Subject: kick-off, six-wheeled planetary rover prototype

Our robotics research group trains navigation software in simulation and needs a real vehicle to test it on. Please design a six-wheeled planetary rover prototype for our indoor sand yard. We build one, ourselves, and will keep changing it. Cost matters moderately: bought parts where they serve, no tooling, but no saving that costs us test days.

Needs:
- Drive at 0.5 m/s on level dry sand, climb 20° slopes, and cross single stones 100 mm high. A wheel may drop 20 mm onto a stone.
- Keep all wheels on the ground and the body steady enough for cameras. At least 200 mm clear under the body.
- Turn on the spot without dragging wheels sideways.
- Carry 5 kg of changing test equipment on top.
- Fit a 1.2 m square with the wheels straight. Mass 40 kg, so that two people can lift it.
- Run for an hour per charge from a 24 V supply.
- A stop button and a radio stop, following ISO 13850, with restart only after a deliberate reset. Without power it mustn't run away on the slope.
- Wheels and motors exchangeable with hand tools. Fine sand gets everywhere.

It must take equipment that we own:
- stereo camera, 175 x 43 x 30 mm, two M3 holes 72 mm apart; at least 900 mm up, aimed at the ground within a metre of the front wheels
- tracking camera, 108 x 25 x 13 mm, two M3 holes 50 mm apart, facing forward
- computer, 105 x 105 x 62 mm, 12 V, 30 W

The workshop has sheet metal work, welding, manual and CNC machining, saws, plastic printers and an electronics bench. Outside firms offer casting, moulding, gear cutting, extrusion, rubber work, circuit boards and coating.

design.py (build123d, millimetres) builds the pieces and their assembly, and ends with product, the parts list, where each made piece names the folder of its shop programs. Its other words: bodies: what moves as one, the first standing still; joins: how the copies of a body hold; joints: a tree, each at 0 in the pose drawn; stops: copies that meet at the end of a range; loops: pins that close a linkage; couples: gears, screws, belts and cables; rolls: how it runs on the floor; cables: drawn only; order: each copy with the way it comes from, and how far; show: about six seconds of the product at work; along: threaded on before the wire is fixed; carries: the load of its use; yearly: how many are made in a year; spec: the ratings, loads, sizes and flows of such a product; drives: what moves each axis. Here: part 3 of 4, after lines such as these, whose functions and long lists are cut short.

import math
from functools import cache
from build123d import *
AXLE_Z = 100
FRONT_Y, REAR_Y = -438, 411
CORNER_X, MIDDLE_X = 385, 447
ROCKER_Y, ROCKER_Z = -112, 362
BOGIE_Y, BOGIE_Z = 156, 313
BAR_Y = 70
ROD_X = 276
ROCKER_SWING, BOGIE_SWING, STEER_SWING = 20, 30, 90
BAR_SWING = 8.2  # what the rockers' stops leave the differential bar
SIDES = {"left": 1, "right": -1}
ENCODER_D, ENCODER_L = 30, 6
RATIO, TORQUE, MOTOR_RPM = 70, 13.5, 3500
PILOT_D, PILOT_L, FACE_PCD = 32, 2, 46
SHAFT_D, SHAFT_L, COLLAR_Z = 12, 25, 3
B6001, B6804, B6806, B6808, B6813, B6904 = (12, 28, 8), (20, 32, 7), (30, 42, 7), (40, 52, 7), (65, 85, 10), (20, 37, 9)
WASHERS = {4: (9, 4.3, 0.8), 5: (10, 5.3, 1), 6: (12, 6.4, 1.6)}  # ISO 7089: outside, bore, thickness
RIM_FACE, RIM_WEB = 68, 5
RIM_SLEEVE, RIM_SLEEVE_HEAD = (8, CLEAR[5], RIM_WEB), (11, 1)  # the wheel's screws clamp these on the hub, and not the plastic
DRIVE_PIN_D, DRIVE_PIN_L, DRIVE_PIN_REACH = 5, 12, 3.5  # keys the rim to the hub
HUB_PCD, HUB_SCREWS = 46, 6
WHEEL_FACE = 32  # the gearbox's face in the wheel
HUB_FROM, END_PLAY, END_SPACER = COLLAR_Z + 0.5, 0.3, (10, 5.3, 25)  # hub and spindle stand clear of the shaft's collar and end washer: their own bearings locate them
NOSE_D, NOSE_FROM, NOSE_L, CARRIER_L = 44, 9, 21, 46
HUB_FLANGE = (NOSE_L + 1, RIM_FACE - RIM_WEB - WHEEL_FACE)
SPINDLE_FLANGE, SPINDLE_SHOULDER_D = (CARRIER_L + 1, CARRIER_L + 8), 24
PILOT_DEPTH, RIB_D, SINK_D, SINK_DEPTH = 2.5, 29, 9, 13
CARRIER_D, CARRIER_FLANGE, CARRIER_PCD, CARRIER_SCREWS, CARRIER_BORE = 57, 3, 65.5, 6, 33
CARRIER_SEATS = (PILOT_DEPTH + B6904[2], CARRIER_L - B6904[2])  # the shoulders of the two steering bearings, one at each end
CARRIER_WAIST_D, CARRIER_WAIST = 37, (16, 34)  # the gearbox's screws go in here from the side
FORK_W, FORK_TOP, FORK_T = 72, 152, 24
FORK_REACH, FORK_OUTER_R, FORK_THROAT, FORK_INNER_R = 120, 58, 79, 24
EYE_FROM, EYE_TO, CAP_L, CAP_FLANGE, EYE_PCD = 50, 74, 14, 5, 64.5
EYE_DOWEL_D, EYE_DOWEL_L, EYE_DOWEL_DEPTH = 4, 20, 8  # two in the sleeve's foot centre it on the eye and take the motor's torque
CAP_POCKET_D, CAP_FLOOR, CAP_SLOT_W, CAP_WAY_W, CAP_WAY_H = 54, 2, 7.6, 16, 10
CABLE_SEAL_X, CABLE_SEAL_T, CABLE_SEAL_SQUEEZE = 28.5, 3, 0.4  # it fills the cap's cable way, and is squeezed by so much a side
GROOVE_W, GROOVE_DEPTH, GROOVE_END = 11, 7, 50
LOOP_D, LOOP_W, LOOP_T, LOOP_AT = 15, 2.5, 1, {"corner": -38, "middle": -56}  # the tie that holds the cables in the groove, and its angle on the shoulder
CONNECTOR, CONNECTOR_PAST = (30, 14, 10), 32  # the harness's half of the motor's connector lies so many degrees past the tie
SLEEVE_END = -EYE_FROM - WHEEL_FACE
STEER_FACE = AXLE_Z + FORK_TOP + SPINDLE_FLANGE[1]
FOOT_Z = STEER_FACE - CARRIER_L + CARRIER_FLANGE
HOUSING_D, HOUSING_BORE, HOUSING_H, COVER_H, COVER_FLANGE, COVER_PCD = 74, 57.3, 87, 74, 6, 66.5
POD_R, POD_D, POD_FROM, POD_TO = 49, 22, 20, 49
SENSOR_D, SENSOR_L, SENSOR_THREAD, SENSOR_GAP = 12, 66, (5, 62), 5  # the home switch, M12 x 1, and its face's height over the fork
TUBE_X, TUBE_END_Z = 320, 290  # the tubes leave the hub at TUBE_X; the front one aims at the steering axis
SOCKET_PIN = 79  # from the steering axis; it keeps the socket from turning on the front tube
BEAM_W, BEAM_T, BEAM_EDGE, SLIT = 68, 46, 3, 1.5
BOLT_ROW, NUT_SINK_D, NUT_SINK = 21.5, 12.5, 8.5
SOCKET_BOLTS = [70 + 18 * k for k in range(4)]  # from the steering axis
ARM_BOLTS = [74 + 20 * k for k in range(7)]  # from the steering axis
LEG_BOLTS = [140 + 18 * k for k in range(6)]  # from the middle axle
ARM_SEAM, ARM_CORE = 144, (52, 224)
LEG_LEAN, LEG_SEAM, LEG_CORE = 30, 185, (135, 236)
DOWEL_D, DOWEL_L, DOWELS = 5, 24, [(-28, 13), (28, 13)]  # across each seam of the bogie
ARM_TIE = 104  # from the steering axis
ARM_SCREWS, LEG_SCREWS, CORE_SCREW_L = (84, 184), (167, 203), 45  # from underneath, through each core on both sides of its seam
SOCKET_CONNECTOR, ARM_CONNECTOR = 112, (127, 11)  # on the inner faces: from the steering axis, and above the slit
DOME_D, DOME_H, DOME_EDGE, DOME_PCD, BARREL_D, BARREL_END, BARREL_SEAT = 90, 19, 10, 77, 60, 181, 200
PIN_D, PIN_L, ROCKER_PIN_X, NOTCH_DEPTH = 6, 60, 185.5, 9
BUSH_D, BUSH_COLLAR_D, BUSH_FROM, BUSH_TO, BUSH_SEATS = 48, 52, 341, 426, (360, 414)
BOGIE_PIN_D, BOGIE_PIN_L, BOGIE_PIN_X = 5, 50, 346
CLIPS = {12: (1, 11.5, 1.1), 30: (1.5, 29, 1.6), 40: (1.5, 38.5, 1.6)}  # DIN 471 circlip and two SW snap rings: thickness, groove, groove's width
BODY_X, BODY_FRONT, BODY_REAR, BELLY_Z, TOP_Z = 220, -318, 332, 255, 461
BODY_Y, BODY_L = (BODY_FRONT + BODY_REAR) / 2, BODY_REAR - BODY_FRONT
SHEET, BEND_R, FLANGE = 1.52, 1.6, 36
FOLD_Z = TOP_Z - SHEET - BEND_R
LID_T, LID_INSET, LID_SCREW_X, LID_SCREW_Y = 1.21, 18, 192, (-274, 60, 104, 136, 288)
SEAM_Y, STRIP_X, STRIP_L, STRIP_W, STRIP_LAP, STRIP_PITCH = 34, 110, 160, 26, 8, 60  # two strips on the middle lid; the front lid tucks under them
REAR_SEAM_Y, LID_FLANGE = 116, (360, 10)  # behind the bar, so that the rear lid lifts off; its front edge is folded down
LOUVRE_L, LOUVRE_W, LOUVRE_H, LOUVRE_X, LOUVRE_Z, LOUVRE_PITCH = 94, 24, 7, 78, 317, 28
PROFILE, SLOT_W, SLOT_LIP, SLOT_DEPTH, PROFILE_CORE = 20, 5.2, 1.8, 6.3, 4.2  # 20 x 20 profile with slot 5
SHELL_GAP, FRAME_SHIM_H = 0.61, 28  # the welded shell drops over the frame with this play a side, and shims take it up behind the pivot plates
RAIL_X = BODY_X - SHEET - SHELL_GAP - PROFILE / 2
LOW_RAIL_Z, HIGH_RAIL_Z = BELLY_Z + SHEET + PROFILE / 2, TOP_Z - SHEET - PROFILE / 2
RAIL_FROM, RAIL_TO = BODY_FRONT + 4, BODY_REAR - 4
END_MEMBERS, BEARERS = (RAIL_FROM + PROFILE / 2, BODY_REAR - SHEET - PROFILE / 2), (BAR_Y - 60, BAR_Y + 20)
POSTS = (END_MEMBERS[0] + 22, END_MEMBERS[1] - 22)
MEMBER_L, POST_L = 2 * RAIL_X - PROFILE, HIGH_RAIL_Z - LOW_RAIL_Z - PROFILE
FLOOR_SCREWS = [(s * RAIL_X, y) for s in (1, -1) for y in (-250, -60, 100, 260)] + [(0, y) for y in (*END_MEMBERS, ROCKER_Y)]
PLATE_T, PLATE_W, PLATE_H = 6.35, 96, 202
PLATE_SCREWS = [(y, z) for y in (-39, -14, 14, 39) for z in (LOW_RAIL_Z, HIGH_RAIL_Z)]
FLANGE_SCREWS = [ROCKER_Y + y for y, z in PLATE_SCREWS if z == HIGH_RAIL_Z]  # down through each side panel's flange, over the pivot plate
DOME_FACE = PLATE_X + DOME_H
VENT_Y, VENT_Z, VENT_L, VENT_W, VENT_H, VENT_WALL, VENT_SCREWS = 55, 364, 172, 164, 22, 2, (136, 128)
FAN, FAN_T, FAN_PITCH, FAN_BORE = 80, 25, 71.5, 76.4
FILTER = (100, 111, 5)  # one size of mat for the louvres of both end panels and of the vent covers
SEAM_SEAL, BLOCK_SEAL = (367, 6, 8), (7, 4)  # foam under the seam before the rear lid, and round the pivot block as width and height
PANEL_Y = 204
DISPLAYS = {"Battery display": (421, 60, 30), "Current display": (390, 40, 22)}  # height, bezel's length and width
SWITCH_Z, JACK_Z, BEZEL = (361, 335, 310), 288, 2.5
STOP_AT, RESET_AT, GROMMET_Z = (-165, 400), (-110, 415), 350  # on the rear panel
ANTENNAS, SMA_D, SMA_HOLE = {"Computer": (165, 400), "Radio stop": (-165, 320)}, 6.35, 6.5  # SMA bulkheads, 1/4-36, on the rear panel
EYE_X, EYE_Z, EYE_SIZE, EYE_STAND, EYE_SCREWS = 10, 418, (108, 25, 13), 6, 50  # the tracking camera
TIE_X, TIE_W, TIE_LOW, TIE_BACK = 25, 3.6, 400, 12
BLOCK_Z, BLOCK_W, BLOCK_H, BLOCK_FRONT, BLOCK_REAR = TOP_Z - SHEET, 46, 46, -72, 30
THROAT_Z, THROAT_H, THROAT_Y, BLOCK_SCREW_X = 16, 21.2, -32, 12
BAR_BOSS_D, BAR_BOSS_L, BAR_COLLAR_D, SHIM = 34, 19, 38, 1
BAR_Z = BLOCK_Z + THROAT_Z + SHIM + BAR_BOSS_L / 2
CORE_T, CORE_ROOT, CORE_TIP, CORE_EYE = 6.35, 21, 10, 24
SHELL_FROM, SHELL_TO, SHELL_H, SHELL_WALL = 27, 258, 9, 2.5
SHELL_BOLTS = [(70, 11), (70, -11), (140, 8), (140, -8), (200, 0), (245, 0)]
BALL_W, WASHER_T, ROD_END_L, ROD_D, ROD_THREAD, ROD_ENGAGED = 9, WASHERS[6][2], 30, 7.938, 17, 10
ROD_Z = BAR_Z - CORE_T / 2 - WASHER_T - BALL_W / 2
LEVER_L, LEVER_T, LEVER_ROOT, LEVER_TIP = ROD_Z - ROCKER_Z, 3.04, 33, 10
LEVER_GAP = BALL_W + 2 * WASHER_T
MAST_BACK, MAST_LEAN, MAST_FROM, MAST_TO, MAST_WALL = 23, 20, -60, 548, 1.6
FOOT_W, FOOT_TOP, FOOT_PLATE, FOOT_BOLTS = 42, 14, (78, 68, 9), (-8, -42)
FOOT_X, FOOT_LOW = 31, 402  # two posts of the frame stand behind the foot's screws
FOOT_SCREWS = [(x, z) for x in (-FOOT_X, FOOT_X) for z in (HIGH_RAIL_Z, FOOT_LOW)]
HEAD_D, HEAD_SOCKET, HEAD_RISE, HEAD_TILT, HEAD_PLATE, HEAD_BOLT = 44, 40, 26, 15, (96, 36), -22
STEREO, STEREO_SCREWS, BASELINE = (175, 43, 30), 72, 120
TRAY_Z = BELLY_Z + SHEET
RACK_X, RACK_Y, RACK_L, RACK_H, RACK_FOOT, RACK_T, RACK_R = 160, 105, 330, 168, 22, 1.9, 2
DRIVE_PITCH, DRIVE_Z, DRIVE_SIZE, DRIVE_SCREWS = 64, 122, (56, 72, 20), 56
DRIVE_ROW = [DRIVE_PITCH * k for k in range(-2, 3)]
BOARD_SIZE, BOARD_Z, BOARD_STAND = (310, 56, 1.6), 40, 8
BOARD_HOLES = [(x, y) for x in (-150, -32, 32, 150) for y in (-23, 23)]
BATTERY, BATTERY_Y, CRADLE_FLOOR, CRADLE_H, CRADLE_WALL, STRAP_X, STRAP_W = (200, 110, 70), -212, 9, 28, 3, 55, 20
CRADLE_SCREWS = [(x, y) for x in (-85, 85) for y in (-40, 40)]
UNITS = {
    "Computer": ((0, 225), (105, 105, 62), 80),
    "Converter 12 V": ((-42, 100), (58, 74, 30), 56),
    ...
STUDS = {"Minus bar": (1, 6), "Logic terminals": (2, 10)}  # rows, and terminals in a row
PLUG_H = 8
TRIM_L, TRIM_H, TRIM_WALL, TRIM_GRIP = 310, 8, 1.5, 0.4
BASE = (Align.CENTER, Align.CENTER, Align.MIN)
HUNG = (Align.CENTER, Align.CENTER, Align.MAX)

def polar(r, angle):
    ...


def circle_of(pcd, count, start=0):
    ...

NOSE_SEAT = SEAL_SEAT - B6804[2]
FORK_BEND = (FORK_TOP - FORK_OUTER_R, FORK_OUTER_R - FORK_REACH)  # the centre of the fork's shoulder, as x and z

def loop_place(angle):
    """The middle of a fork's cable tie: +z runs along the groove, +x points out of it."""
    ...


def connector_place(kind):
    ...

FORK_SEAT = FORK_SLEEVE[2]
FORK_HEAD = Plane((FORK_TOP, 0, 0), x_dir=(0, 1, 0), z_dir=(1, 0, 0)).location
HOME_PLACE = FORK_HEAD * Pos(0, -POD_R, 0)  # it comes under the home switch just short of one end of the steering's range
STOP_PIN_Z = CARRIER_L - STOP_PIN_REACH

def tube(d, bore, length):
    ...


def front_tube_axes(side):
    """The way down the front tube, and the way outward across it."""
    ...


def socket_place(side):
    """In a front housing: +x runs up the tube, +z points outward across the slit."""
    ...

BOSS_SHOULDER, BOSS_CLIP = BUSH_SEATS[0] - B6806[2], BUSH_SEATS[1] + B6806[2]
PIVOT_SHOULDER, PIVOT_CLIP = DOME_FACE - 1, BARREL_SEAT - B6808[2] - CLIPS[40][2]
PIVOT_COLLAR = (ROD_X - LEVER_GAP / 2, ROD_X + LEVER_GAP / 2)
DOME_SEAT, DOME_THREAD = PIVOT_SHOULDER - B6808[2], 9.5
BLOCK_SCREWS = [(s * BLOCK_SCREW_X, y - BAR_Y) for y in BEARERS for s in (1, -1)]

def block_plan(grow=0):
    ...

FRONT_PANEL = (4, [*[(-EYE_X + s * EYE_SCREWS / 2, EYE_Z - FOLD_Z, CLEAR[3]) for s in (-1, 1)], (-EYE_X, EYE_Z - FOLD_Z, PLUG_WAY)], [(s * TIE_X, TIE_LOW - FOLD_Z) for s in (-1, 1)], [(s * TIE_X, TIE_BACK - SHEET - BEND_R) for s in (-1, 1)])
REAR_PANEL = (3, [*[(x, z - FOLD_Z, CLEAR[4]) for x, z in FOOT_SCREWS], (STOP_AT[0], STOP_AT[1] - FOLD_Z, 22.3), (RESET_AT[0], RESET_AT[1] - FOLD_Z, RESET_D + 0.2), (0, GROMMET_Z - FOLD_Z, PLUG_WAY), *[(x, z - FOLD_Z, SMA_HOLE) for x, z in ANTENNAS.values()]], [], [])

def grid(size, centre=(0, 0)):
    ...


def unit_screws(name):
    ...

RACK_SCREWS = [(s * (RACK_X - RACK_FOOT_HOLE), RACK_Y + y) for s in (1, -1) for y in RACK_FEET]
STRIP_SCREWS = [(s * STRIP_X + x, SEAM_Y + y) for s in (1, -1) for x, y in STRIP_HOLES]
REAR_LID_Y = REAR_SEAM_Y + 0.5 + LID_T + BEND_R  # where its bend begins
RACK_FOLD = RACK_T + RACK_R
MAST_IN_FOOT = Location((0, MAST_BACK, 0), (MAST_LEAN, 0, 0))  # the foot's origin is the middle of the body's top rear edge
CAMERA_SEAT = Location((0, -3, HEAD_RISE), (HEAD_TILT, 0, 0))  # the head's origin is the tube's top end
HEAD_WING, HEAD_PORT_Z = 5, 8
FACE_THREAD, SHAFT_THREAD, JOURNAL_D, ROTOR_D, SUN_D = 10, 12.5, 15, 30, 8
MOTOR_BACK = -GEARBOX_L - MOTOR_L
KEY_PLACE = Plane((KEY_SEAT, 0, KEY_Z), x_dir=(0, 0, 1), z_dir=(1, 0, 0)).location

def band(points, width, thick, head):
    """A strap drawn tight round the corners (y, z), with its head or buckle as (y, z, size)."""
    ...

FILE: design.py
def make_fork_tie():
    with BuildPart() as tie:
        add(tube(LOOP_D + 2 * LOOP_T, LOOP_D, LOOP_W))
        with Locations((LOOP_D / 2 + 2, 0, LOOP_W / 2)):
            Box(3.6, 4.6, 4.6)
    return tie.part


def make_battery_strap():
    # z counts from the tray
    wall, top = BATTERY[1] / 2 + CRADLE_WALL + 0.5, CRADLE_FLOOR + BATTERY[2]
    half = [(wall, 2), (wall, CRADLE_H), (BATTERY[1] / 2, top)]
    return band([*half, *[(-y, z) for y, z in half[::-1]]], STRAP_W, 1.2, (0, top + 3, (STRAP_W + 6, 30, 5)))


def make_filter_mat():
    """z = 0 is one of its faces."""
    with BuildPart() as mat:
        Box(*FILTER, align=BASE)
    return mat.part


def make_seam_seal():
    """z = 0 lies under the middle lid, y = 0 on the rear lid's fold."""
    with BuildPart() as seal:
        Box(*SEAM_SEAL, align=(Align.CENTER, Align.MAX, Align.MAX))
    return seal.part


def make_block_seal():
    """z = 0 lies on the lids."""
    width, high = BLOCK_SEAL
    with BuildPart() as seal:
        extrude(block_plan(width), high)
        extrude(block_plan(), high, mode=Mode.SUBTRACT)
    return seal.part


# ================================================================ bought: electronics
def make_battery():
    with BuildPart() as battery:
        with BuildSketch():
            RectangleRounded(*BATTERY[:2], 4)
        extrude(amount=BATTERY[2])
        with Locations((0, BATTERY[1] / 2 - 14, BATTERY[2])):
            Box(40, 12, PLUG_H, align=BASE)  # XT60 and charging sockets
    return battery.part


DRIVE_SOCKETS = {
    "motor": (-9, 22, (22, 11)), "feedback": (14, 22, (14, 8)), "power": (0, -24, (14, 8)), "sensor": (0, 2, (12, 7)), "brake": (0, -10, (8, 6)),
    "bus in": (-17, 0, (9, 12)), "bus out": (17, 0, (9, 12)), "logic in": (-17, -18, (9, 12)), "logic out": (17, -18, (9, 12)),
}


def make_motor_controller():
    """z = 0 is its cold plate, +y points up."""
    with BuildPart() as controller:
        with BuildSketch():
            RectangleRounded(*DRIVE_SIZE[:2], 3)
        extrude(amount=DRIVE_SIZE[2])
        for x, y, (l, w) in DRIVE_SOCKETS.values():
            with Locations((x, y, DRIVE_SIZE[2])):
                Box(l, w, PLUG_H, align=BASE)
        with Locations((0, DRIVE_SCREWS / 2), (0, -DRIVE_SCREWS / 2)):
            Cylinder(3 / 2, UNIT_THREAD, align=BASE, mode=Mode.SUBTRACT)  # M3
    return controller.part


UNIT_THREAD = 8


def unit_sockets(name):
    """Where a unit's inlet and outlet stand, on its top."""
    _, (l, w, h), _ = UNITS[name]
    return (0, 7 - w / 2, h), (0, w / 2 - 7, h)


def make_unit(name, fins=0):
    _, (l, w, h), pitch = UNITS[name]
    with BuildPart() as unit:
        with BuildSketch():
            RectangleRounded(l, w, 4)
        extrude(amount=h)
        for k in range(fins):
            with Locations(((k + 0.5) * (l - 8) / fins + 4 - l / 2, 0, h)):
                Box((l - 8) / fins - 2, w - 30, h / 3, align=HUNG, mode=Mode.SUBTRACT)
        with Locations(*unit_sockets(name)):
            Box(l - 10, 10, PLUG_H, align=BASE)
        with Locations((0, pitch / 2), (0, -pitch / 2)):
            Cylinder(4 / 2, UNIT_THREAD, align=BASE, mode=Mode.SUBTRACT)  # M4
    return unit.part


def unit_studs(name):
    """The terminals on top of a bar or a terminal block, row by row."""
    (rows, count), (_, (l, w, h), _) = STUDS[name], UNITS[name]
    return [[((row - (rows - 1) / 2) * l / rows, (k - (count - 1) / 2) * w / count, h) for k in range(count)] for row in range(rows)]


def make_terminals(name):
    _, (l, w, h), pitch = UNITS[name]
    with BuildPart() as block:
        with BuildSketch():
            RectangleRounded(l, w, 2)
        extrude(amount=h)
        with Locations(*[stud for row in unit_studs(name) for stud in row]):
            Cylinder(0.3 * w / STUDS[name][1], PLUG_H, align=BASE)
        with Locations((0, pitch / 2), (0, -pitch / 2)):
            Cylinder(4 / 2, UNIT_THREAD, align=BASE, mode=Mode.SUBTRACT)  # M4
    return block.part


def make_edge_trim():
    """A channel along x over the edge y = 0 of a sheet that lies on z = 0."""
    with BuildPart() as trim:
        with BuildSketch(Plane.YZ):
            with Locations((TRIM_WALL, RACK_T / 2)):
                RectangleRounded(TRIM_H, RACK_T + 2 * TRIM_WALL, 1, align=(Align.MAX, Align.CENTER))
            with Locations((0, RACK_T / 2)):
                Rectangle(TRIM_H, RACK_T - TRIM_GRIP, align=(Align.MAX, Align.CENTER), mode=Mode.SUBTRACT)
        extrude(amount=TRIM_L / 2, both=True)
    return trim.part


# ================================================================ assembly: where each copy stands, what carries it, and the order of work
# Screws that have no lock nut go in with a medium thread lock that is safe for plastics
# The harness is drawn through hubs and tubes before the floor goes in, and plugged in from above before the two large lids close
PLACES, BODIES = {}, {"body": []}
JOINS, JOINTS, LOOPS, COUPLES, DRIVES, STOPS, WHEELS, ORDER = [], [], [], [], [], [], [], []
ROCKER_HOUSINGS, PANELS = {}, {}
FLIP = Rot(180, 0, 0)
OUT_BY_THE_TOP = ([0, -90, 0], [0, 0, 180])  # from between the frame's two middle members
UP, DOWN, AHEAD, ASTERN = Vector(0, 0, 1), Vector(0, 0, -1), Vector(0, -1, 0), Vector(0, 1, 0)


def frame(origin, x, z):
    return Plane(origin, x_dir=x, z_dir=z).location


def xyz(vector):
    return [round(v, 4) for v in vector]


def way_of(place, way=UP):
    return (place * Pos(way)).position - place.position


def spots(place, points, z=0, turn=Rot()):
    return [place * Pos(x, y, z) * turn for x, y in points]


def enter(piece, body, place):
    PLACES.setdefault(piece, []).append(place)
    copy = f"{piece}-{len(PLACES[piece])}"
    BODIES.setdefault(body, []).append(copy)
    return copy


def fit(steps, piece, body, places, travel, way=UP, via=(), **joins):
    """Put copies in along the way, which is given in their own coordinates, and join them: press=copy, glue=copy and so on. via: further moves out."""
    places = places if isinstance(places, list) else [places]
    copies, way = [enter(piece, body, place) for place in places], way_of(places[0], way)
    steps.append({"put": copies, "path": [xyz(way * travel), *via]} if via else {"put": copies, "from": xyz(way), "travel": travel})
    for kind, others in joins.items():
        JOINS.extend([copy, other, kind] for copy in copies for other in (others if isinstance(others, list) else [others]))
    return copies if len(copies) > 1 else copies[0]


def fit_unit(steps, parts, place, travel, way=UP):
    """The parts of one bought unit, as {piece: body}."""
    copies = [enter(piece, body, place) for piece, body in parts.items()]
    steps.append({"put": copies, "from": xyz(way_of(place, way)), "travel": travel})
    return copies


def fit_group(steps, name, group, way, travel):
    steps += [{"group": name, "steps": group}, {"put": ["@" + name], "from": xyz(way), "travel": travel}]


def fit_bearing(steps, size, place, shaft_body, seat_body, travel, way, seat, join="press"):
    """The outer ring is fast in its seat. Gives the inner ring."""
    inner, outer = fit_unit(steps, {f"Bearing {size} inner ring": shaft_body, f"Bearing {size} outer ring": seat_body}, place, travel, way)
    JOINS.append([outer, seat, join])
    return inner


def fit_washered(steps, screw, d, body, places, travel, washer=None):
    """Screws or nuts, each on a washer that lies on its place."""
    fit(steps, washer or f"Washer M{d}", body, places, travel)
    fit(steps, screw, body, [place * Pos(0, 0, WASHERS[d][2]) for place in places], travel)


def tie_on(steps, piece, body, places, *others):
    ties = [enter(piece, body, place) for place in places]
    JOINS.extend([tie, other, "tie"] for tie in ties for other in others)
    steps.append({"put": ties, "in_place": "tied"})


def hinge(name, on, moves, place, swing=0, axis=None, **more):
    span = {"range": [-swing, swing]} if swing else {}
    JOINTS.append({"name": name, "type": "hinge", "on": on, "moves": moves, "at": xyz(place.position), "axis": xyz(axis or way_of(place)), **span, **more})


def geared_motor(steps, joint, fixed, turning, place, axis):
    rotor_body = joint + " rotor"
    parts = {"Gearbox": fixed, "Gearbox output": turning, "Motor stator": fixed, "Motor rotor": rotor_body, "Motor encoder": fixed}
    _, output, stator, rotor, _ = fit_unit(steps, parts, place, 150)
    fit(steps, "Parallel key", turning, place * KEY_PLACE, 10)
    hinge(rotor_body, fixed, rotor_body, place, axis=axis)
    COUPLES.append({"follows": rotor_body, "drive": joint, "ratio": RATIO, "between": [rotor, output], "unit": True})
    DRIVES.append({"joint": joint, "by": [stator, rotor], "rated": TORQUE, "peak": TORQUE, "speed": round(MOTOR_RPM * 6 / RATIO), "brake": False})


def wheel_drive(steps, name, side, fork, place):
    """The geared motor in its sleeve, with bearing and hub, and the cap that holds it in the fork's eye."""
    wheel, face, drive, pinned = name + " wheel", place * Pos(0, 0, WHEEL_FACE), [], []
    hinge(wheel, fork, wheel, place, axis=Vector(1, 0, 0))
    geared_motor(drive, wheel, fork, wheel, face, Vector(1, 0, 0))
    sleeve = fit(drive, "Motor sleeve", fork, face, 115)
    fit(drive, "Sleeve dowel", fork, spots(face, circle_of(EYE_PCD, 2), SLEEVE_END + EYE_DOWEL_DEPTH, FLIP), 50, press=sleeve)
    fit(drive, "Cap screw M5x16", fork, spots(face, circle_of(FACE_PCD, 4, 45), NOSE_L - SINK_DEPTH), 35)
    inner = fit_bearing(drive, 6804, face * Pos(0, 0, NOSE_SEAT), wheel, fork, 25, UP, sleeve)
    fit(drive, "Shaft seal", fork, face * Pos(0, 0, NOSE_L) * FLIP, 15, DOWN, press=sleeve)
    hub = fit(pinned, "Wheel hub", wheel, face, 30, glue=inner)  # it slides in with a retaining compound of medium strength, as the gearbox leaves no way to back the inner ring
    fit(pinned, "Drive pin", wheel, face * Pos(HUB_PCD / 2, 0, HUB_FLANGE[1] + DRIVE_PIN_REACH - DRIVE_PIN_L), 15, press=hub)
    fit_group(drive, name + " hub", pinned, way_of(place), 30)
    fit_washered(drive, "Cap screw M5x12", 5, wheel, [face * Pos(0, 0, SHAFT_L)], 30, "Shaft end washer")
    fit_group(steps, name + " drive", drive, way_of(place), 130)
    cap = place * Pos(0, 0, -EYE_TO) * FLIP
    fit(steps, "Cable seal", fork, place * frame((CABLE_SEAL_X, 0, -EYE_TO - CAP_WAY_H / 2), (0, -side, 0), (1, 0, 0)), 50, Vector(0, side, 0))
    fit(steps, "Wheel cap", fork, cap, 50)
    fit(steps, "Cap screw M4x35", fork, spots(cap, circle_of(EYE_PCD, 4, 45), CAP_FLANGE), 50)


def wheel(steps, name, hand, fork, place):
    body, shod, screws = name + " wheel", [], circle_of(HUB_PCD, HUB_SCREWS, 30)
    tyre = fit(shod, "Tyre " + hand, body, place, 130)
    rim = fit(shod, "Rim", body, place, 110, glue=tyre)
    fit_bearing(shod, 6813, place, fork, body, 80, DOWN, rim, "glue")
    fit(shod, "Rim sleeve", body, spots(place, screws, RIM_FACE), 12, press=rim)
    fit_group(steps, body, shod, way_of(place), 140)
    fit(steps, "Button screw M5x14", body, spots(place, screws, RIM_FACE + RIM_SLEEVE_HEAD[1]), 20)
    WHEELS.append([body, tyre])


def wheel_place(side, y):
    return frame((side * CORNER_X, y, AXLE_Z), UP, (side, 0, 0))


def middle_place(side):
    return frame((side * MIDDLE_X, 0, AXLE_Z), (0, *polar(1, 90 - LEG_LEAN)), (side, 0, 0))


def corner(name, piece, link, side, y):
    """A steering housing with its drive, home switch, fork and wheel drive. Gives the steps and the housing."""
    end = 1 if y > 0 else -1
    fork, joint, steps, drive, bearings, spindle, leg = name + " fork", name + " steering", [], [], [], [], []
    foot = Location((side * CORNER_X, y, FOOT_Z), (0, 0, 90 + 90 * end))
    face = frame((side * CORNER_X, y, STEER_FACE), (0, end, 0), DOWN)
    top = Location((side * CORNER_X, y, FOOT_Z + HOUSING_H), (0, 0, {(1, -1): 90, (-1, -1): 0, (1, 1): 180, (-1, 1): -90}[side, end]))
    hinge(joint, link, fork, face, STEER_SWING, UP)

    housing = fit(steps, piece, link, foot, 100)
    fit(steps, "Insert M3", link, spots(foot, circle_of(CARRIER_PCD, CARRIER_SCREWS), 0, FLIP), 12, press=housing)
    fit(steps, "Insert M3", link, spots(top, circle_of(COVER_PCD, 4)), 12, press=housing)

    geared_motor(drive, joint, link, fork, face, UP)
    fit(drive, "Pilot ring", link, face, 30)
    carrier = fit(bearings, "Bearing carrier", link, face, 35)
    rings = [fit_bearing(bearings, 6904, face * Pos(0, 0, z), fork, link, 20, way, carrier) for z, way in ((PILOT_DEPTH, DOWN), (CARRIER_SEATS[1], UP))]
    fit_group(drive, joint + " bearings", bearings, DOWN, 35)
    for hole in circle_of(FACE_PCD, 4, 45):
        fit(drive, "Cap screw M5x25", link, face * Pos(*hole, CARRIER_WAIST[0]), FACE_THREAD, via=[xyz(way_of(face, Vector(hole)))])
    fit_group(steps, joint + " drive", drive, DOWN, 165)
    fit(steps, "Countersunk screw M3x10", link, spots(face, circle_of(CARRIER_PCD, CARRIER_SCREWS, 30), CARRIER_L), 16)

    flange = fit(spindle, "Steering spindle", fork, face, 55, glue=rings)  # it slides in with a retaining compound of medium strength
    fit(spindle, "Steering stop pin", fork, face * Pos(HUB_PCD / 2, 0, STOP_PIN_Z), 25, press=flange)
    fit_group(steps, name + " spindle", spindle, DOWN, 50)
    fit(steps, "Shaft end spacer", fork, face * Pos(0, 0, SHAFT_L), 40)
    fit_washered(steps, "Cap screw M5x35", 5, fork, [face * Pos(0, 0, SHAFT_L + END_SPACER[2])], 50, "Shaft end washer")

    pod = foot * Pos(0, -POD_R, 0)
    fit(steps, "Home switch", link, pod * Pos(0, 0, AXLE_Z + FORK_TOP + SENSOR_GAP - FOOT_Z), 110)
    fit(steps, "Sensor nut", link, pod * Pos(0, 0, POD_TO), 20)
    fit(steps, "Sensor nut", link, pod * Pos(0, 0, POD_FROM) * FLIP, 45)

    fit(steps, "Steering cover", link, top, 80)
    fit(steps, "Cap screw M3x12", link, spots(top, circle_of(COVER_PCD, 4), COVER_FLANGE), 85)
    axle = wheel_place(side, y)
    arm = fit(leg, "Corner fork", fork, axle, 20, Vector(-1, 0, 0))
    fit(leg, "Insert M5", fork, axle * HOME_PLACE, 12, press=arm)
    fit(leg, "Home screw", fork, axle * HOME_PLACE, 15)
    fit(leg, "Fork sleeve", fork, spots(axle * FORK_HEAD, circle_of(HUB_PCD, HUB_SCREWS, 30), -FORK_SEAT), 15, press=arm)
    fit_group(steps, fork, leg, DOWN, 20)
    fit_washered(steps, "Cap screw M5x18", 5, fork, spots(face, circle_of(HUB_PCD, HUB_SCREWS, 30), SPINDLE_FLANGE[1] + FORK_SEAT), 40, "Fork washer")
    fork_fittings(steps, "corner", fork, axle, arm)
    wheel_drive(steps, name, side, fork, axle)
    return steps, housing


def fork_fittings(steps, kind, body, place, fork):
    fit(steps, "Motor connector", body, place * connector_place(kind), 20, glue=fork)  # only the harness's half is on an adhesive pad
    tie_on(steps, "Fork tie", body, [place * loop_place(LOOP_AT[kind])], fork)


def clamp_bolts(steps, body, place, bolts, cross_screws=()):
    """The cross screws go in while the clamp is still slack."""
    if cross_screws:
        fit_washered(steps, f"Button screw M5x{CORE_SCREW_L}", 5, body, spots(place, [(x, 0) for x in cross_screws], -BEAM_T / 2, FLIP), 50)
    rows = [(x, y) for x in bolts for y in (-BOLT_ROW, BOLT_ROW)]
    fit_washered(steps, "Cap screw M4x45", 4, body, spots(place, rows, BEAM_T / 2), 50)
    fit_washered(steps, "Lock nut M4", 4, body, spots(place, rows, NUT_SINK - BEAM_T / 2, FLIP), 30)


def socket_connector(side):
    """Where a front steering motor's connector lies, with +x up the tube."""
    return Pos(side * CORNER_X, FRONT_Y, FOOT_Z) * socket_place(side) * Pos(SOCKET_CONNECTOR, 0, -BEAM_T / 2) * FLIP


def arm_connector(side):
    return frame((side * (CORNER_X - BEAM_W / 2), REAR_Y - ARM_CONNECTOR[0], BOGIE_Z + ARM_CONNECTOR[1]), ASTERN, (-side, 0, 0))

def seam_dowels(steps, body, place, seam, knee):
    fit(steps, "Seam dowel", body, [place * Location((seam - DOWEL_L / 2, y, z), (0, 90, 0)) for y, z in DOWELS], 15, DOWN, glue=knee)


def bogie(hand, side, pivot):
    body, rocker, steps, middle = hand + " bogie", hand + " rocker", [], []
    arm = frame((side * CORNER_X, REAR_Y, BOGIE_Z), AHEAD, UP)
    leg = frame((side * CORNER_X, 0, AXLE_Z), (0, *polar(1, 90 - LEG_LEAN)), (0, *polar(1, 180 - LEG_LEAN)))
    knee = fit(steps, "Bogie knee", body, frame((side * CORNER_X, BOGIE_Y, BOGIE_Z), ASTERN, (1, 0, 0)), 80)
    sleeve = fit(steps, "Bogie sleeve", body, pivot, 90, glue=knee)
    fit_bearing(steps, 6806, pivot * Pos(0, 0, BOSS_SHOULDER), rocker, body, 25, DOWN, sleeve)
    fit_bearing(steps, 6806, pivot * Pos(0, 0, BUSH_SEATS[1]), rocker, body, 20, UP, sleeve)

    core = fit(steps, "Arm core", body, arm * Location((ARM_CORE[0] + 0.5, 0, 0), (0, 90, 0)), 90, DOWN, clamp=knee)
    seam_dowels(steps, body, arm, ARM_SEAM, knee)
    rear, housing = corner("rear " + hand, "Rear housing", body, side, REAR_Y)
    fit_group(steps, f"rear {hand} corner", rear, ASTERN, 110)
    JOINS.append([core, housing, "clamp"])
    clamp_bolts(steps, body, arm, ARM_BOLTS, ARM_SCREWS)
    fit(steps, "Motor connector", body, arm_connector(side), 20, glue=housing)
    tie_on(steps, "Arm tie", body, [frame((side * CORNER_X, REAR_Y - ARM_TIE, BOGIE_Z), (0, side, 0), UP)], housing)

    core = fit(steps, "Leg core", body, leg * Location((LEG_CORE[0] + 0.5, 0, 0), (0, 90, 0)), 65, DOWN, clamp=knee)
    seam_dowels(steps, body, leg, LEG_SEAM, knee)
    fork = fit(middle, "Middle leg " + hand, body, middle_place(side), 100, clamp=core)
    fork_fittings(middle, "middle", body, middle_place(side), fork)
    wheel_drive(middle, "middle " + hand, side, body, middle_place(side))
    fit_group(steps, f"middle {hand} leg", middle, -way_of(leg, Vector(1, 0, 0)), 65)
    clamp_bolts(steps, body, leg, LEG_BOLTS, LEG_SCREWS)
    return steps, sleeve


def suspension(hand, side):
    rocker, outward, weldment = hand + " rocker", Vector(side, 0, 0), []
    hub_at, rear_way = Vector(side * TUBE_X, ROCKER_Y, ROCKER_Z), Vector(0, BOGIE_Y - ROCKER_Y, BOGIE_Z - ROCKER_Z).normalized()
    axis, pivot = frame((0, ROCKER_Y, ROCKER_Z), UP, outward), frame((0, BOGIE_Y, BOGIE_Z), -rear_way, outward)
    along, across = front_tube_axes(side)
    hinge(rocker, "body", rocker, axis * Pos(0, 0, DOME_FACE), ROCKER_SWING, Vector(1, 0, 0), holds_by="load")
    hinge(hand + " bogie", rocker, hand + " bogie", pivot * Pos(0, 0, CORNER_X), BOGIE_SWING, Vector(1, 0, 0), holds_by="load")

    # Welded in a jig that holds both journals in copper bushes and pins the levers by their two lower holes; the rod's hole is drilled through both afterwards
    hub = fit(weldment, "Rocker hub", rocker, axis, 200)
    for z, way in ((PIVOT_COLLAR[1], UP), (PIVOT_COLLAR[0] - LEVER_T, DOWN)):
        fit(weldment, "Rocker lever", rocker, axis * Pos(0, 0, z), 115, way, weld=hub)
    rear_tube = fit(weldment, "Rear tube", rocker, frame(hub_at, rear_way, outward), 20, Vector(1, 0, 0), weld=hub)
    axle = fit(weldment, "Bogie axle", rocker, pivot, 20, Vector(-1, 0, 0), weld=rear_tube)
    front_tube = fit(weldment, "Front tube", rocker, frame(hub_at, along, across), 20, Vector(1, 0, 0), weld=hub)
    bogie_pin = fit(weldment, "Bogie stop pin", rocker, pivot * Location((-BOGIE_PIN_L / 2, 0, BOGIE_PIN_X), (0, 90, 0)), 55, DOWN, press=axle)
    fit_group(ORDER, rocker, weldment, outward, 80)
    fit(ORDER, "Circlip 40", rocker, axis * Pos(0, 0, PIVOT_CLIP), 40, DOWN, OUT_BY_THE_TOP, snap=hub)
    pin = fit(ORDER, "Cross pin", rocker, axis * Location((0, PIN_L / 2, ROCKER_PIN_X), (90, 0, 0)), 65, UP if side > 0 else DOWN, glue=hub)  # both cross pins slide in by hand, with retaining compound
    STOPS.extend({"joint": rocker, "at": s * ROCKER_SWING, "between": [pin, ROCKER_HOUSINGS[side]]} for s in (1, -1))

    front, housing = corner("front " + hand, "Front housing " + hand, rocker, side, FRONT_Y)
    fit_group(ORDER, f"front {hand} corner", front, along, 110)
    JOINS.append([front_tube, housing, "clamp"])
    socket = frame((side * CORNER_X, FRONT_Y, TUBE_END_Z), -along, across)
    fit(ORDER, "Cross pin", rocker, socket * Location((SOCKET_PIN, PIN_L / 2, 0), (90, 0, 0)), 70, UP if side < 0 else DOWN, glue=front_tube)
    clamp_bolts(ORDER, rocker, socket, SOCKET_BOLTS)
    fit(ORDER, "Motor connector", rocker, socket_connector(side), 20, glue=housing)

    steps, sleeve = bogie(hand, side, pivot)
    fit_group(ORDER, hand + " bogie", steps, outward, 110)
    fit(ORDER, "Circlip 30", rocker, pivot * Pos(0, 0, BOSS_CLIP + 0.1), 25, snap=axle)
    STOPS.extend({"joint": hand + " bogie", "at": s * BOGIE_SWING, "between": [sleeve, bogie_pin]} for s in (1, -1))
    for name, place in (("front", wheel_place(side, FRONT_Y)), ("middle", middle_place(side)), ("rear", wheel_place(side, REAR_Y))):
        wheel(ORDER, f"{name} {hand}", hand, hand + " bogie" if name == "middle" else f"{name} {hand} fork", place)


def slot_nuts(places, way):
    """places: the middle of the slot's mouth, with +z outward."""
    copies = [enter("Slot nut", "body", place * Pos(0, 0, -SLOT_LIP)) for place in places]
    return {"put": copies, "from": xyz(way), "travel": BODY_L}


def mast_frame():
    """The frame's rear end: two bearers, and the two posts that carry the mast's foot."""
    steps, y, skin = [], END_MEMBERS[1], BODY_REAR - SHEET
    fit(steps, "Mast bearer", "body", frame((-MEMBER_L / 2, y, LOW_RAIL_Z), UP, (1, 0, 0)), 30)
    steps.append(slot_nuts([frame((0, y, TRAY_Z), (1, 0, 0), DOWN)], (-1, 0, 0)))
    fit(steps, "Post", "body", [Pos(x, y, LOW_RAIL_Z + PROFILE / 2) for x in (-FOOT_X, FOOT_X)], 20)
    steps.append(slot_nuts([frame((x, skin, z), DOWN, ASTERN) for x, z in FOOT_SCREWS if z == FOOT_LOW], UP))
    fit(steps, "Mast bearer", "body", frame((-MEMBER_L / 2, y, HIGH_RAIL_Z), DOWN, (1, 0, 0)), 20, Vector(-1, 0, 0))
    steps.append(slot_nuts([frame((x, skin, z), (1, 0, 0), ASTERN) for x, z in FOOT_SCREWS if z == HIGH_RAIL_Z], (-1, 0, 0)))
    post_screws(steps, [(x, y) for x in (-FOOT_X, FOOT_X)])
    return steps


def post_screws(steps, posts):
    for z, way in ((LOW_RAIL_Z, DOWN), (HIGH_RAIL_Z, UP)):
        fit(steps, "Cap screw M5x25", "body", [frame(Vector(x, y, z) + way * (PROFILE / 2 - SLOT_DEPTH), (1, 0, 0), way) for x, y in posts], 35)


def chassis_frame():
    rails = []
    for side in (1, -1):
        for z in (LOW_RAIL_Z, HIGH_RAIL_Z):
            rail, face = [], side * (RAIL_X + PROFILE / 2)
            fit(rail, "Rail", "body", frame((side * RAIL_X, RAIL_FROM, z), (1, 0, 0), ASTERN), 30)
            rail.append(slot_nuts([frame((face, ROCKER_Y + y, z), (0, y, 0), (side, 0, 0)) for y, row in PLATE_SCREWS if row == z], ASTERN))
            if z == LOW_RAIL_Z:
                rail.append(slot_nuts([frame((x, y, TRAY_Z), ASTERN, DOWN) for x, y in FLOOR_SCREWS if x == side * RAIL_X], ASTERN))
            else:
                rail.append(slot_nuts([frame((side * RAIL_X, y, z + PROFILE / 2), ASTERN, UP) for y in FLANGE_SCREWS], ASTERN))
            rails.append(rail)

    members = [("Cross member", y, LOW_RAIL_Z) for y in (END_MEMBERS[0], ROCKER_Y)] + [("Cross member", ROCKER_Y, HIGH_RAIL_Z)] + [("Block bearer", y, HIGH_RAIL_Z) for y in BEARERS]
    ends = [(y, z) for _, y, z in members] + [(END_MEMBERS[1], z) for z in (LOW_RAIL_Z, HIGH_RAIL_Z)]
    for k, (hand, side) in enumerate(SIDES.items()):
        ladder = []
        fit_group(ladder, hand + " low rail", rails[2 * k], DOWN, 30)
        fit(ladder, "Post", "body", [Pos(side * RAIL_X, y, LOW_RAIL_Z + PROFILE / 2) for y in POSTS], 20)
        fit_group(ladder, hand + " high rail", rails[2 * k + 1], UP, 20)
        post_screws(ladder, [(side * RAIL_X, y) for y in POSTS])
        fit_group(ORDER, hand + " ladder", ladder, (side, 0, 0), 30)
        if side > 0:
            for piece, y, z in members:
                fit(ORDER, piece, "body", frame((-MEMBER_L / 2, y, z), UP, (1, 0, 0)), 30, DOWN)
            ORDER.append(slot_nuts([frame((0, y, TRAY_Z), (1, 0, 0), DOWN) for y in (END_MEMBERS[0], ROCKER_Y)], (-1, 0, 0)))
            fit_group(ORDER, "mast frame", mast_frame(), (-1, 0, 0), 30)
        fit(ORDER, "Cap screw M5x25", "body", [frame((side * (RAIL_X + PROFILE / 2 - SLOT_DEPTH), y, z), UP, (side, 0, 0)) for y, z in ends], 35)


def on_side(side, y, z, out=0):
    """A place on a side panel's outer face, with +y up and +z outward."""
    return frame((side * (BODY_X + out), y, z), (0, side, 0), (side, 0, 0))


def on_rear(x, z, out=0):
    return frame((x, BODY_REAR + out, z), (-1, 0, 0), ASTERN)


EYE_PLACE = frame((EYE_X, BODY_FRONT, EYE_Z), (1, 0, 0), AHEAD)


def shell():
    steps = []
    PANELS["front"] = fit(steps, "Front panel", "body", frame((0, BODY_FRONT, FOLD_Z), (-1, 0, 0), ASTERN), 50)
    for hand, side in SIDES.items():
        PANELS[hand] = fit(steps, "Side panel " + hand, "body", frame((side * BODY_X, BODY_Y, FOLD_Z), (0, -side, 0), (-side, 0, 0)), 50, DOWN, weld=PANELS["front"])
        fit(steps, "Clinch nut M4", "body", [Pos(side * LID_SCREW_X, y, TOP_Z - SHEET) * FLIP for y in LID_SCREW_Y], 10, press=PANELS[hand])
    PANELS["rear"] = fit(steps, "Rear panel", "body", frame((0, BODY_REAR, FOLD_Z), (1, 0, 0), AHEAD), 50, DOWN, weld=[PANELS["left"], PANELS["right"]])
    fit_group(ORDER, "shell", steps, UP, 220)
    # filter mats on hook tape behind the louvres, put in from below; the rear ones lie against the mast's posts
    for name, x, y, inward, rows in (("front", LOUVRE_X, BODY_FRONT + SHEET, ASTERN, FRONT_PANEL[0]), ("rear", FOOT_X + (PROFILE + FILTER[0]) / 2, BODY_REAR - SHEET, AHEAD, REAR_PANEL[0])):
        z = LOUVRE_Z + LOUVRE_PITCH * (rows - 1) / 2
        fit(ORDER, "Filter mat", "body", [frame((s * x, y, z), (1, 0, 0), inward) for s in (1, -1)], 30, via=([0, 0, -200],), glue=PANELS[name])


def side_fittings(hand, side):
    plate, axis = on_side(side, ROCKER_Y, ROCKER_Z), frame((0, ROCKER_Y, ROCKER_Z), ASTERN, (side, 0, 0))
    fit(ORDER, "Frame shim", "body", on_side(side, ROCKER_Y, HIGH_RAIL_Z, -SHEET - SHELL_GAP) * Rot(0, 0, 180), TOP_Z - BELLY_Z, Vector(0, 1, 0))
    fit(ORDER, "Frame shim", "body", on_side(side, ROCKER_Y, LOW_RAIL_Z, -SHEET - SHELL_GAP), 40, Vector(0, -1, 0))
    fit(ORDER, "Pivot plate", "body", plate, 20)
    fit_washered(ORDER, "Button screw M4x14", 4, "body", spots(plate, [(y, z - ROCKER_Z) for y, z in PLATE_SCREWS], PLATE_T), 20)
    fit_washered(ORDER, "Button screw M4x8", 4, "body", [Pos(side * RAIL_X, y, TOP_Z) for y in FLANGE_SCREWS], 15)
    bearings = []
    ROCKER_HOUSINGS[side] = housing = fit(bearings, "Rocker housing", "body", axis, 80)
    fit_bearing(bearings, 6808, axis * Pos(0, 0, BARREL_SEAT - B6808[2]), hand + " rocker", "body", 25, DOWN, housing)
    fit_bearing(bearings, 6808, axis * Pos(0, 0, DOME_SEAT), hand + " rocker", "body", 15, UP, housing)
    fit_group(ORDER, hand + " rocker housing", bearings, (side, 0, 0), 55)
    fit(ORDER, "Cap screw M5x16", "body", spots(plate, circle_of(DOME_PCD, 6, 30), -SHEET, FLIP), 60, via=OUT_BY_THE_TOP)

    vent, fan, cover = on_side(side, VENT_Y, VENT_Z), grid((FAN_PITCH, FAN_PITCH)), []
    fit_unit(ORDER, {"Fan frame": "body", "Fan rotor": "body"}, vent * Pos(0, 0, -SHEET) * FLIP, 30)
    fit(ORDER, "Button screw M4x35", "body", spots(vent, fan), 40)
    fit(ORDER, "Lock nut M4", "body", spots(vent, fan, -SHEET - FAN_T, FLIP), 15)
    hood = fit(cover, "Vent cover", "body", vent, 30)
    fit(cover, "Insert M3", "body", spots(vent, grid(VENT_SCREWS), 0, FLIP), 12, press=hood)
    fit(cover, "Filter mat", "body", vent * Pos(0, 0, VENT_H - VENT_WALL - FILTER[2]), 20, DOWN, glue=hood)
    fit_group(ORDER, hand + " vent", cover, (side, 0, 0), 20)
    fit(ORDER, "Button screw M3x8", "body", spots(vent, grid(VENT_SCREWS), -SHEET, FLIP), 30)


def controls():
    for name, (z, _, _) in DISPLAYS.items():
        case, _ = fit_unit(ORDER, {name: "body", name + " window": "body"}, on_side(-1, PANEL_Y, z), 25)
        JOINS.append([case, PANELS["right"], "snap"])
    fit(ORDER, "Toggle switch", "body", [on_side(-1, PANEL_Y, z, -SHEET) for z in SWITCH_Z], 70, DOWN)
    fit(ORDER, "Switch nut", "body", [on_side(-1, PANEL_Y, z) for z in SWITCH_Z], 25)
    fit(ORDER, "Charge socket", "body", on_side(-1, PANEL_Y, JACK_Z), 20)
    fit(ORDER, "Socket nut", "body", on_side(-1, PANEL_Y, JACK_Z, -SHEET) * FLIP, 40, via=([0, 0, -60],))
    fit_unit(ORDER, {"Stop button body": "body", "Stop button head": "body"}, on_rear(*STOP_AT), 20)
    fit(ORDER, "Stop button nut", "body", on_rear(*STOP_AT, -SHEET) * FLIP, 20)
    fit(ORDER, "Stop button contacts", "body", on_rear(*STOP_AT), 20, DOWN)
    fit(ORDER, "Reset button", "body", on_rear(*RESET_AT), 40)
    fit(ORDER, "Reset button nut", "body", on_rear(*RESET_AT, -SHEET) * FLIP, 40)
    fit(ORDER, "Grommet", "body", on_rear(0, GROMMET_Z), 10)
    fit(ORDER, "Antenna", "body", [on_rear(x, z) for x, z in ANTENNAS.values()], 25)
    fit(ORDER, "Antenna nut", "body", [on_rear(x, z, -SHEET) * FLIP for x, z in ANTENNAS.values()], 20)

    fit(ORDER, "Grommet", "body", EYE_PLACE, 10)
    fit(ORDER, "Camera bracket", "body", EYE_PLACE, 20)
    fit_unit(ORDER, {"Tracking camera": "body", "Tracking camera face": "body", "Tracking camera plug": "body"}, EYE_PLACE * Pos(0, 0, EYE_STAND), 20)
    fit(ORDER, "Button screw M3x12", "body", spots(EYE_PLACE, [(-EYE_SCREWS / 2, 0), (EYE_SCREWS / 2, 0)], -SHEET, FLIP), 70)
    tie_on(ORDER, "Camera tie", "body", [Pos(x, BODY_FRONT, 0) for x in (-TIE_X, TIE_X)], "Tracking camera-1")  # through two slots in the panel


MAST_FOOT = Pos(0, BODY_REAR, TOP_Z)
MAST = MAST_FOOT * MAST_IN_FOOT
HEAD = MAST * Pos(0, 0, MAST_TO)


def mast():
    fit(ORDER, "Mast foot", "body", MAST_FOOT, 20, ASTERN)
    fit(ORDER, "Button screw M4x16", "body", [on_rear(x, z, FOOT_PLATE[2]) for x, z in FOOT_SCREWS], 20)
    fit(ORDER, "Mast tube", "body", MAST * Pos(0, 0, MAST_FROM), 85)
    head, seat = [], HEAD * CAMERA_SEAT
    fit(head, "Mast head", "body", HEAD, 60)
    fit(head, "Stereo camera", "body", seat, 15)
    fit(head, "Cap screw M3x10", "body", spots(seat, [(-STEREO_SCREWS / 2, 0), (STEREO_SCREWS / 2, 0)], -HEAD_WING, FLIP), 25)
    fit_group(ORDER, "mast head", head, way_of(MAST), 50)
    heights = (*FOOT_BOLTS, MAST_TO + HEAD_BOLT)
    fit(ORDER, "Button screw M5x50", "body", [MAST * Location((FOOT_W / 2, 0, z), (0, 90, 0)) for z in heights], 55)
    fit(ORDER, "Lock nut M5", "body", [MAST * Location((-FOOT_W / 2, 0, z), (0, -90, 0)) for z in heights], 15)


BLOCK = Pos(0, BAR_Y, BLOCK_Z)


def lid_screws(start, end):
    fit(ORDER, "Button screw M4x6", "body", spots(Pos(), [(s * LID_SCREW_X, y) for s in (1, -1) for y in LID_SCREW_Y if start < y < end], TOP_Z + LID_T), 15)


def middle_lid():
    """It lies under the differential bar, and stays on."""
    steps, top = [], TOP_Z + LID_T
    sheet = fit(steps, "Middle lid", "body", Pos(0, 0, TOP_Z), 10)
    fit(steps, "Clinch nut M3", "body", spots(Pos(), STRIP_SCREWS, TOP_Z, FLIP), 10, press=sheet)
    fit(steps, "Seam seal", "body", Pos(0, REAR_SEAM_Y + 0.5, TOP_Z), 10, DOWN, glue=sheet)
    fit(steps, "Lid strip", "body", [Pos(x, SEAM_Y, top) for x in (-STRIP_X, STRIP_X)], 10)
    fit(steps, "Button screw M3x6", "body", spots(Pos(), STRIP_SCREWS, top + LID_T), 12)
    fit_group(ORDER, "middle lid", steps, UP, 60)
    lid_screws(SEAM_Y, REAR_SEAM_Y)
    fit(ORDER, "Block seal", "body", Pos(0, BAR_Y, top), 60, glue="Pivot block-1")  # the front lid slides in under it


def large_lids():
    """They go on last, and come off the finished rover for the fuses, plugs and battery."""
    fit(ORDER, "Rear lid", "body", Pos(0, REAR_LID_Y, TOP_Z + LID_T) * FLIP, 45, DOWN, ([2 * BODY_X + 60, 0, 0],))
    lid_screws(REAR_SEAM_Y, BODY_REAR)
    fit(ORDER, "Front lid", "body", Pos(0, 0, TOP_Z), 45, AHEAD, ([0, 0, 30],))
    lid_screws(BODY_FRONT, SEAM_Y)


def differential_bar():
    steps, middle, boss_at = [], Pos(0, BAR_Y, BAR_Z), BLOCK * Pos(0, 0, THROAT_Z + SHIM)
    hinge("differential", "body", "bar", middle, BAR_SWING)
    core = fit(steps, "Bar core", "bar", middle * Pos(0, 0, -CORE_T / 2), 20)
    boss = fit(steps, "Bar boss", "bar", boss_at * Pos(0, 0, BAR_BOSS_L) * FLIP, 20, press=core)
    fit_bearing(steps, 6001, boss_at, "body", "bar", 12, DOWN, boss)
    for z in range(B6001[2], BAR_BOSS_L - B6001[2], SHIM):  # between the inner rings
        fit(steps, "Shim ring", "body", boss_at * Pos(0, 0, z), 15)
    fit_bearing(steps, 6001, boss_at * Pos(0, 0, BAR_BOSS_L - B6001[2]), "body", "bar", 12, UP, boss)
    for turn in (Rot(), FLIP):
        fit(steps, "Bar shell", "bar", [middle * turn, middle * turn * Rot(0, 0, 180)], 12)
    bolts = [(s * x, y) for x, y in SHELL_BOLTS for s in (1, -1)]
    fit(steps, "Button screw M3x25", "bar", spots(middle, bolts, -SHELL_H, FLIP), 30)
    fit(steps, "Lock nut M3", "bar", spots(middle, bolts, SHELL_H), 12)
    fit_group(ORDER, "bar", steps, ASTERN, 65)
    fit(ORDER, "Shim ring", "body", [boss_at * Pos(0, 0, z) for z in (-SHIM, BAR_BOSS_L)], 45, ASTERN)
    pin = fit(ORDER, "Bar pin", "body", BLOCK, 55)
    fit(ORDER, "Circlip 12", "body", BLOCK * Pos(0, 0, -CLIPS[12][0]), 25, DOWN, snap=pin)


def differential_rod(hand, side):
    rod, rocker, steps, x = hand + " rod", hand + " rocker", [], side * ROD_X
    eyes = (frame((x, ROCKER_Y, ROD_Z), UP, AHEAD), frame((x, BAR_Y, ROD_Z), (1, 0, 0), ASTERN))
    fit(steps, "Rod", rod, frame((x, ROCKER_Y + ROD_END_L - ROD_ENGAGED, ROD_Z), (1, 0, 0), ASTERN), 20)
    for eye, thread, holder in zip(eyes, ("", " left-hand"), (rocker, "bar")):
        fit(steps, "Jam nut" + thread, rod, eye * Pos(0, 0, -ROD_END_L) * FLIP, 20, DOWN)
        fit_unit(steps, {"Rod end" + thread: rod, "Rod end ball" + thread: holder}, eye, 15)
    ORDER.extend([{"group": rod, "steps": steps}, {"put": ["@" + rod], "path": [[0, 35, 0], [side * 40, 0, 0]]}])
    JOINTS.append({"name": rod, "type": "ball", "on": rocker, "moves": rod, "at": [x, ROCKER_Y, ROD_Z], "axis": [0, 1, 0], "range": {"tilt": [-2, 2], "lean": [-22.5, 22.5], "turn": [-3, 3]}})
    LOOPS.append({"type": "ball", "between": [rod, "bar"], "at": [x, BAR_Y, ROD_Z], "axis": [0, 0, 1]})

    across, ball = frame((x, ROCKER_Y, ROD_Z), UP, (side, 0, 0)), BALL_W / 2
    fit(ORDER, "Washer M6", rocker, [across * Pos(0, 0, z) for z in (ball, -ball - WASHER_T)], 25, Vector(1, 0, 0))
    fit_washered(ORDER, "Cap screw M6x30", 6, rocker, [across * Pos(0, 0, LEVER_GAP / 2 + LEVER_T)], 35)
    fit_washered(ORDER, "Lock nut M6", 6, rocker, [across * Pos(0, 0, -LEVER_GAP / 2 - LEVER_T) * FLIP], 20)
    upright = Pos(x, BAR_Y, ROD_Z)
    fit(ORDER, "Washer M6", "bar", upright * Pos(0, 0, ball), 25, Vector(side, 0, 0))
    fit_washered(ORDER, "Cap screw M6x30", 6, "bar", [upright * Pos(0, 0, ball + WASHER_T + CORE_T)], 35)
    fit_washered(ORDER, "Lock nut M6", 6, "bar", [upright * Pos(0, 0, -ball) * FLIP], 20)


def rack_place(side):
    """The rack's outer face at the tray, with +y up and +z toward the middle of the body."""
    return frame((side * RACK_X, RACK_Y, TRAY_Z), (0, -side, 0), (-side, 0, 0))


def floor():
    steps, tray = [], Pos(0, 0, BELLY_Z)
    fit(steps, "Floor tray", "body", tray, 10)
    for hand, side in SIDES.items():
        rack, face, feet = [], rack_place(side), [(x, y) for x, y in RACK_SCREWS if x * side > 0]
        board = face * Pos(0, BOARD_Z, 0)
        sheet = fit(rack, "Controller rack", "body", face * Location((0, RACK_FOLD, 0), (0, 0, 180)), 30)
        fit(rack, "Clinch nut M4", "body", spots(Pos(), feet, TRAY_Z + RACK_T), 10, press=sheet)
        fit(rack, "Edge trim", "body", face * Pos(0, RACK_H, 0), 15, Vector(0, 1, 0), clamp=sheet)
        fit(rack, "Standoff M3x8", "body", spots(board, BOARD_HOLES), 15, DOWN, press=sheet)
        fit(rack, "Fuse board", "body", board * Pos(0, 0, BOARD_STAND), 30)
        fit(rack, "Button screw M3x6", "body", spots(board, BOARD_HOLES, BOARD_STAND + BOARD_SIZE[2]), 20)
        fit(rack, "Motor controller", "body", spots(face, [(x, DRIVE_Z) for x in DRIVE_ROW], RACK_T), 30)
        fit(rack, "Button screw M3x8", "body", spots(face, [(x, DRIVE_Z + s * DRIVE_SCREWS / 2) for x in DRIVE_ROW for s in (1, -1)], 0, FLIP), 15)
        fit_group(steps, hand + " rack", rack, UP, 20)
    for name, (at, _, _) in UNITS.items():
        fit(steps, name, "body", Pos(*at, TRAY_Z), 120)
    fit(steps, "Button screw M4x8", "body", spots(tray, [*RACK_SCREWS, *[p for name in UNITS for p in unit_screws(name)]], 0, FLIP), 15)

    cradle, seat = [], Pos(0, BATTERY_Y, TRAY_Z)
    tub = fit(cradle, "Battery cradle", "body", seat, 30)
    fit(cradle, "Insert M3", "body", spots(seat, CRADLE_SCREWS, 0, FLIP), 12, press=tub)
    battery = fit(cradle, "Battery", "body", seat * Pos(0, 0, CRADLE_FLOOR), 30)
    tie_on(cradle, "Battery strap", "body", [seat * Pos(x, 0, 0) for x in (-STRAP_X, STRAP_X)], battery, tub)
    fit_group(steps, "battery", cradle, UP, 20)
    fit(steps, "Button screw M3x6", "body", spots(seat, CRADLE_SCREWS, -SHEET, FLIP), 15)
    fit_group(ORDER, "floor", steps, DOWN, 180)
    fit_washered(ORDER, "Button screw M4x8", 4, "body", spots(tray, FLOOR_SCREWS, 0, FLIP), 15)


chassis_frame()
shell()
for hand, side in SIDES.items():
    side_fittings(hand, side)
controls()
fit(ORDER, "Pivot block", "body", BLOCK, 20)
fit(ORDER, "Cap screw M5x25", "body", spots(BLOCK, BLOCK_SCREWS, SLOT_DEPTH - PROFILE, FLIP), 35)
for hand, side in SIDES.items():
    suspension(hand, side)
mast()
middle_lid()
differential_bar()
for hand, side in SIDES.items():
    differential_rod(hand, side)
floor()
large_lids()

# ================================================================ cables
# Supply rails
#   battery, 24 V 60 A: lithium pack -> main fuse; the charge socket feeds the pack's protection board through a 5 A fuse beside the pack
#   drives, 24 V 50 A: main fuse -> contactor -> two fuse boards (25 A each) -> a 10 A fuse for each of the ten controllers; the brake clamp lies across it
#   logic, 24 V 5 A: fused tap of the main fuse -> first switch -> logic terminals -> both converters, the fans, the two meters, the stop circuit and the controllers' logic; 3.5 A in all
#   12 V 5 A: converter -> second switch -> computer, which feeds both cameras by USB (5 V 2 W and 1.5 W)
#   5 V 5 A: converter -> radio stop
#   minus: every return ends on the minus bar and reaches the pack through its shunt, so the current meter's lead lies at minus
# Each motor has its own controller, a pale cable with its three phases (1 mm2), and a thin one for Hall sensors, encoder and winding thermistor (5 V).
# A controller lowers its current limit from 50 C in the winding and cuts it at 65 C, which keeps the printed pieces round the motor below their softening.
# A lead of three cores runs from the stop relay through the five controllers of each rack: logic plus and minus, which no stop breaks, and the enable.
# So the encoders count on through a stop, and the steering keeps its angles.
# Each home switch has a cable to the digital input of its motor's controller. A steering axis seeks it once after the first switch is put on:
# on the operator's command, one corner at a time, at a tenth of its speed and half its torque.
# One CAN bus runs from the computer through all ten controllers, with 120 ohms at each end.
# Stop circuit, 24 V 0.1 A: logic rail -> third switch -> stop button -> radio stop's relay -> stop relay.
# The stop relay feeds the contactor's coil, the ten enables and the plus of the brake relays' coils. Once the circuit has opened, it stays off
# until the circuit is whole again and the reset button has been pressed and let go; the computer stays on.
# Each wheel motor has a brake relay whose coil returns through the brake output of that motor's controller, which conducts only while it drives.
# So 0.1 s after a stop, a fault, a cut-off for heat or a flat pack, and while a controller starts, the motor's phases are shorted.
# Shorted, the motors let the rover creep down 20 degrees at about 0.03 m/s; it has no holding brake, and is parked on the level.
# Leads are drawn through hubs and tubes with bare crimped contacts, which then click into their housings; each motor unplugs at its own connector.
CABLES, WHEEL_CONTROLLERS = [], (1, 2, 4)
CABLE_COLOURS = {"motor": "#d5d8d2 plastic", "feedback": "#d2601e plastic"}


def cable(d, finish, *stations):
    CABLES.append({"d": d, "finish": finish, "through": [[body, xyz(Vector(at)), xyz(Vector(way).normalized())] for body, at, way in stations]})


def along_place(body, place, *stations):
    return [(body, (place * Pos(at)).position, way_of(place, Vector(way))) for at, way in stations]


def sided(body, side, *stations):
    return [(body, (side * x, y, z), (side * a, b, c)) for (x, y, z), (a, b, c) in stations]


def drive_socket(side, k, socket):
    x, y, _ = DRIVE_SOCKETS[socket]
    return (rack_place(side) * Pos(-side * DRIVE_ROW[k] + x, DRIVE_Z + y, RACK_T + DRIVE_SIZE[2] + PLUG_H)).position


def from_controller(hand, side, k, socket, lane):
    """From a controller, forward along the body and out through the rocker's hub, past its stop pin. lane: y and z from the hub's axis."""
    start, (dy, dz) = drive_socket(side, k, socket), lane
    x, z = 104 - 7 * k, start.Z + 5 * (socket == "feedback")
    inside = sided("body", side, ((abs(start.X), start.Y, start.Z), (-1, 0, 0)), ((x, start.Y - 30, z), (0, -1, 0)), ((x + 4, -72, (z + ROCKER_Z) / 2 + dz), (0.2, -1, -0.2)))
    return inside + sided(hand + " rocker", side, *[((x, ROCKER_Y + dy, ROCKER_Z + dz), (1, 0, 0)) for x in (160, 200, 298)])


def connector_end(body, place, end):
    """end: -1 where the harness enters a motor's connector, 1 where the motor's own lead leaves it."""
    return along_place(body, place, ((end * CONNECTOR[0] / 2, 0, CONNECTOR[2] / 2), (1, 0, 0)))


def in_groove(body, place, angle):
    (x, z), (u, w) = polar(FORK_OUTER_R - GROOVE_DEPTH / 2 + 0.5, angle), polar(1, angle - 90)
    return along_place(body, place, ((FORK_BEND[0] + x, 0, FORK_BEND[1] + z), (u, 0, w)))


def down_fork(kind, body, place, above):
    """Three ways: from above into the fork's groove and its connector, from there in a loose bow to the cap, and through the seal to the motor."""
    connector, way_z = place * connector_place(kind), -EYE_TO - CAP_WAY_H / 2
    bow = along_place(body, place, ((GROOVE_END + 4, 0, way_z - 22), (-0.1, 0, 1)))
    sealed = along_place(body, place, *[((x, 0, way_z), (-1, 0, 0)) for x in (CABLE_SEAL_X + CABLE_SEAL_T, ENCODER_D / 2)])
    return above + in_groove(body, place, LOOP_AT[kind] + 5) + connector_end(body, connector, -1), connector_end(body, connector, 1) + bow, sealed


def into_cover(body, side, y, end):
    """Through the cover's window to the back of the steering motor."""
    return sided(body, side, *[((CORNER_X - r * 0.707, y - end * r * 0.707, STEER_FACE - MOTOR_BACK + 3.5), (1, end, 0)) for r in (44, ENCODER_D / 2)])


def onto_sensor(body, side, y, end):
    top = AXLE_Z + FORK_TOP + SENSOR_GAP + SENSOR_L
    return sided(body, side, ((CORNER_X - 43, y, top + 20), (0, end, 0.1)), ((CORNER_X - 20, y + end * 42, top + 24), (1, end * 0.5, -0.1)), ((CORNER_X, y + end * POD_R, top + 8), (0, 0, -1)), ((CORNER_X, y + end * POD_R, top), (0, 0, -1)))


def onto_fork(fork, side, y, above):
    """The loose loop that lets the fork turn, and on to the wheel's motor."""
    place = wheel_place(side, y)
    return down_fork("corner", fork, place, above + along_place(fork, place, ((FORK_TOP + 30, 0, -87), (-1, 0, 0.05))))
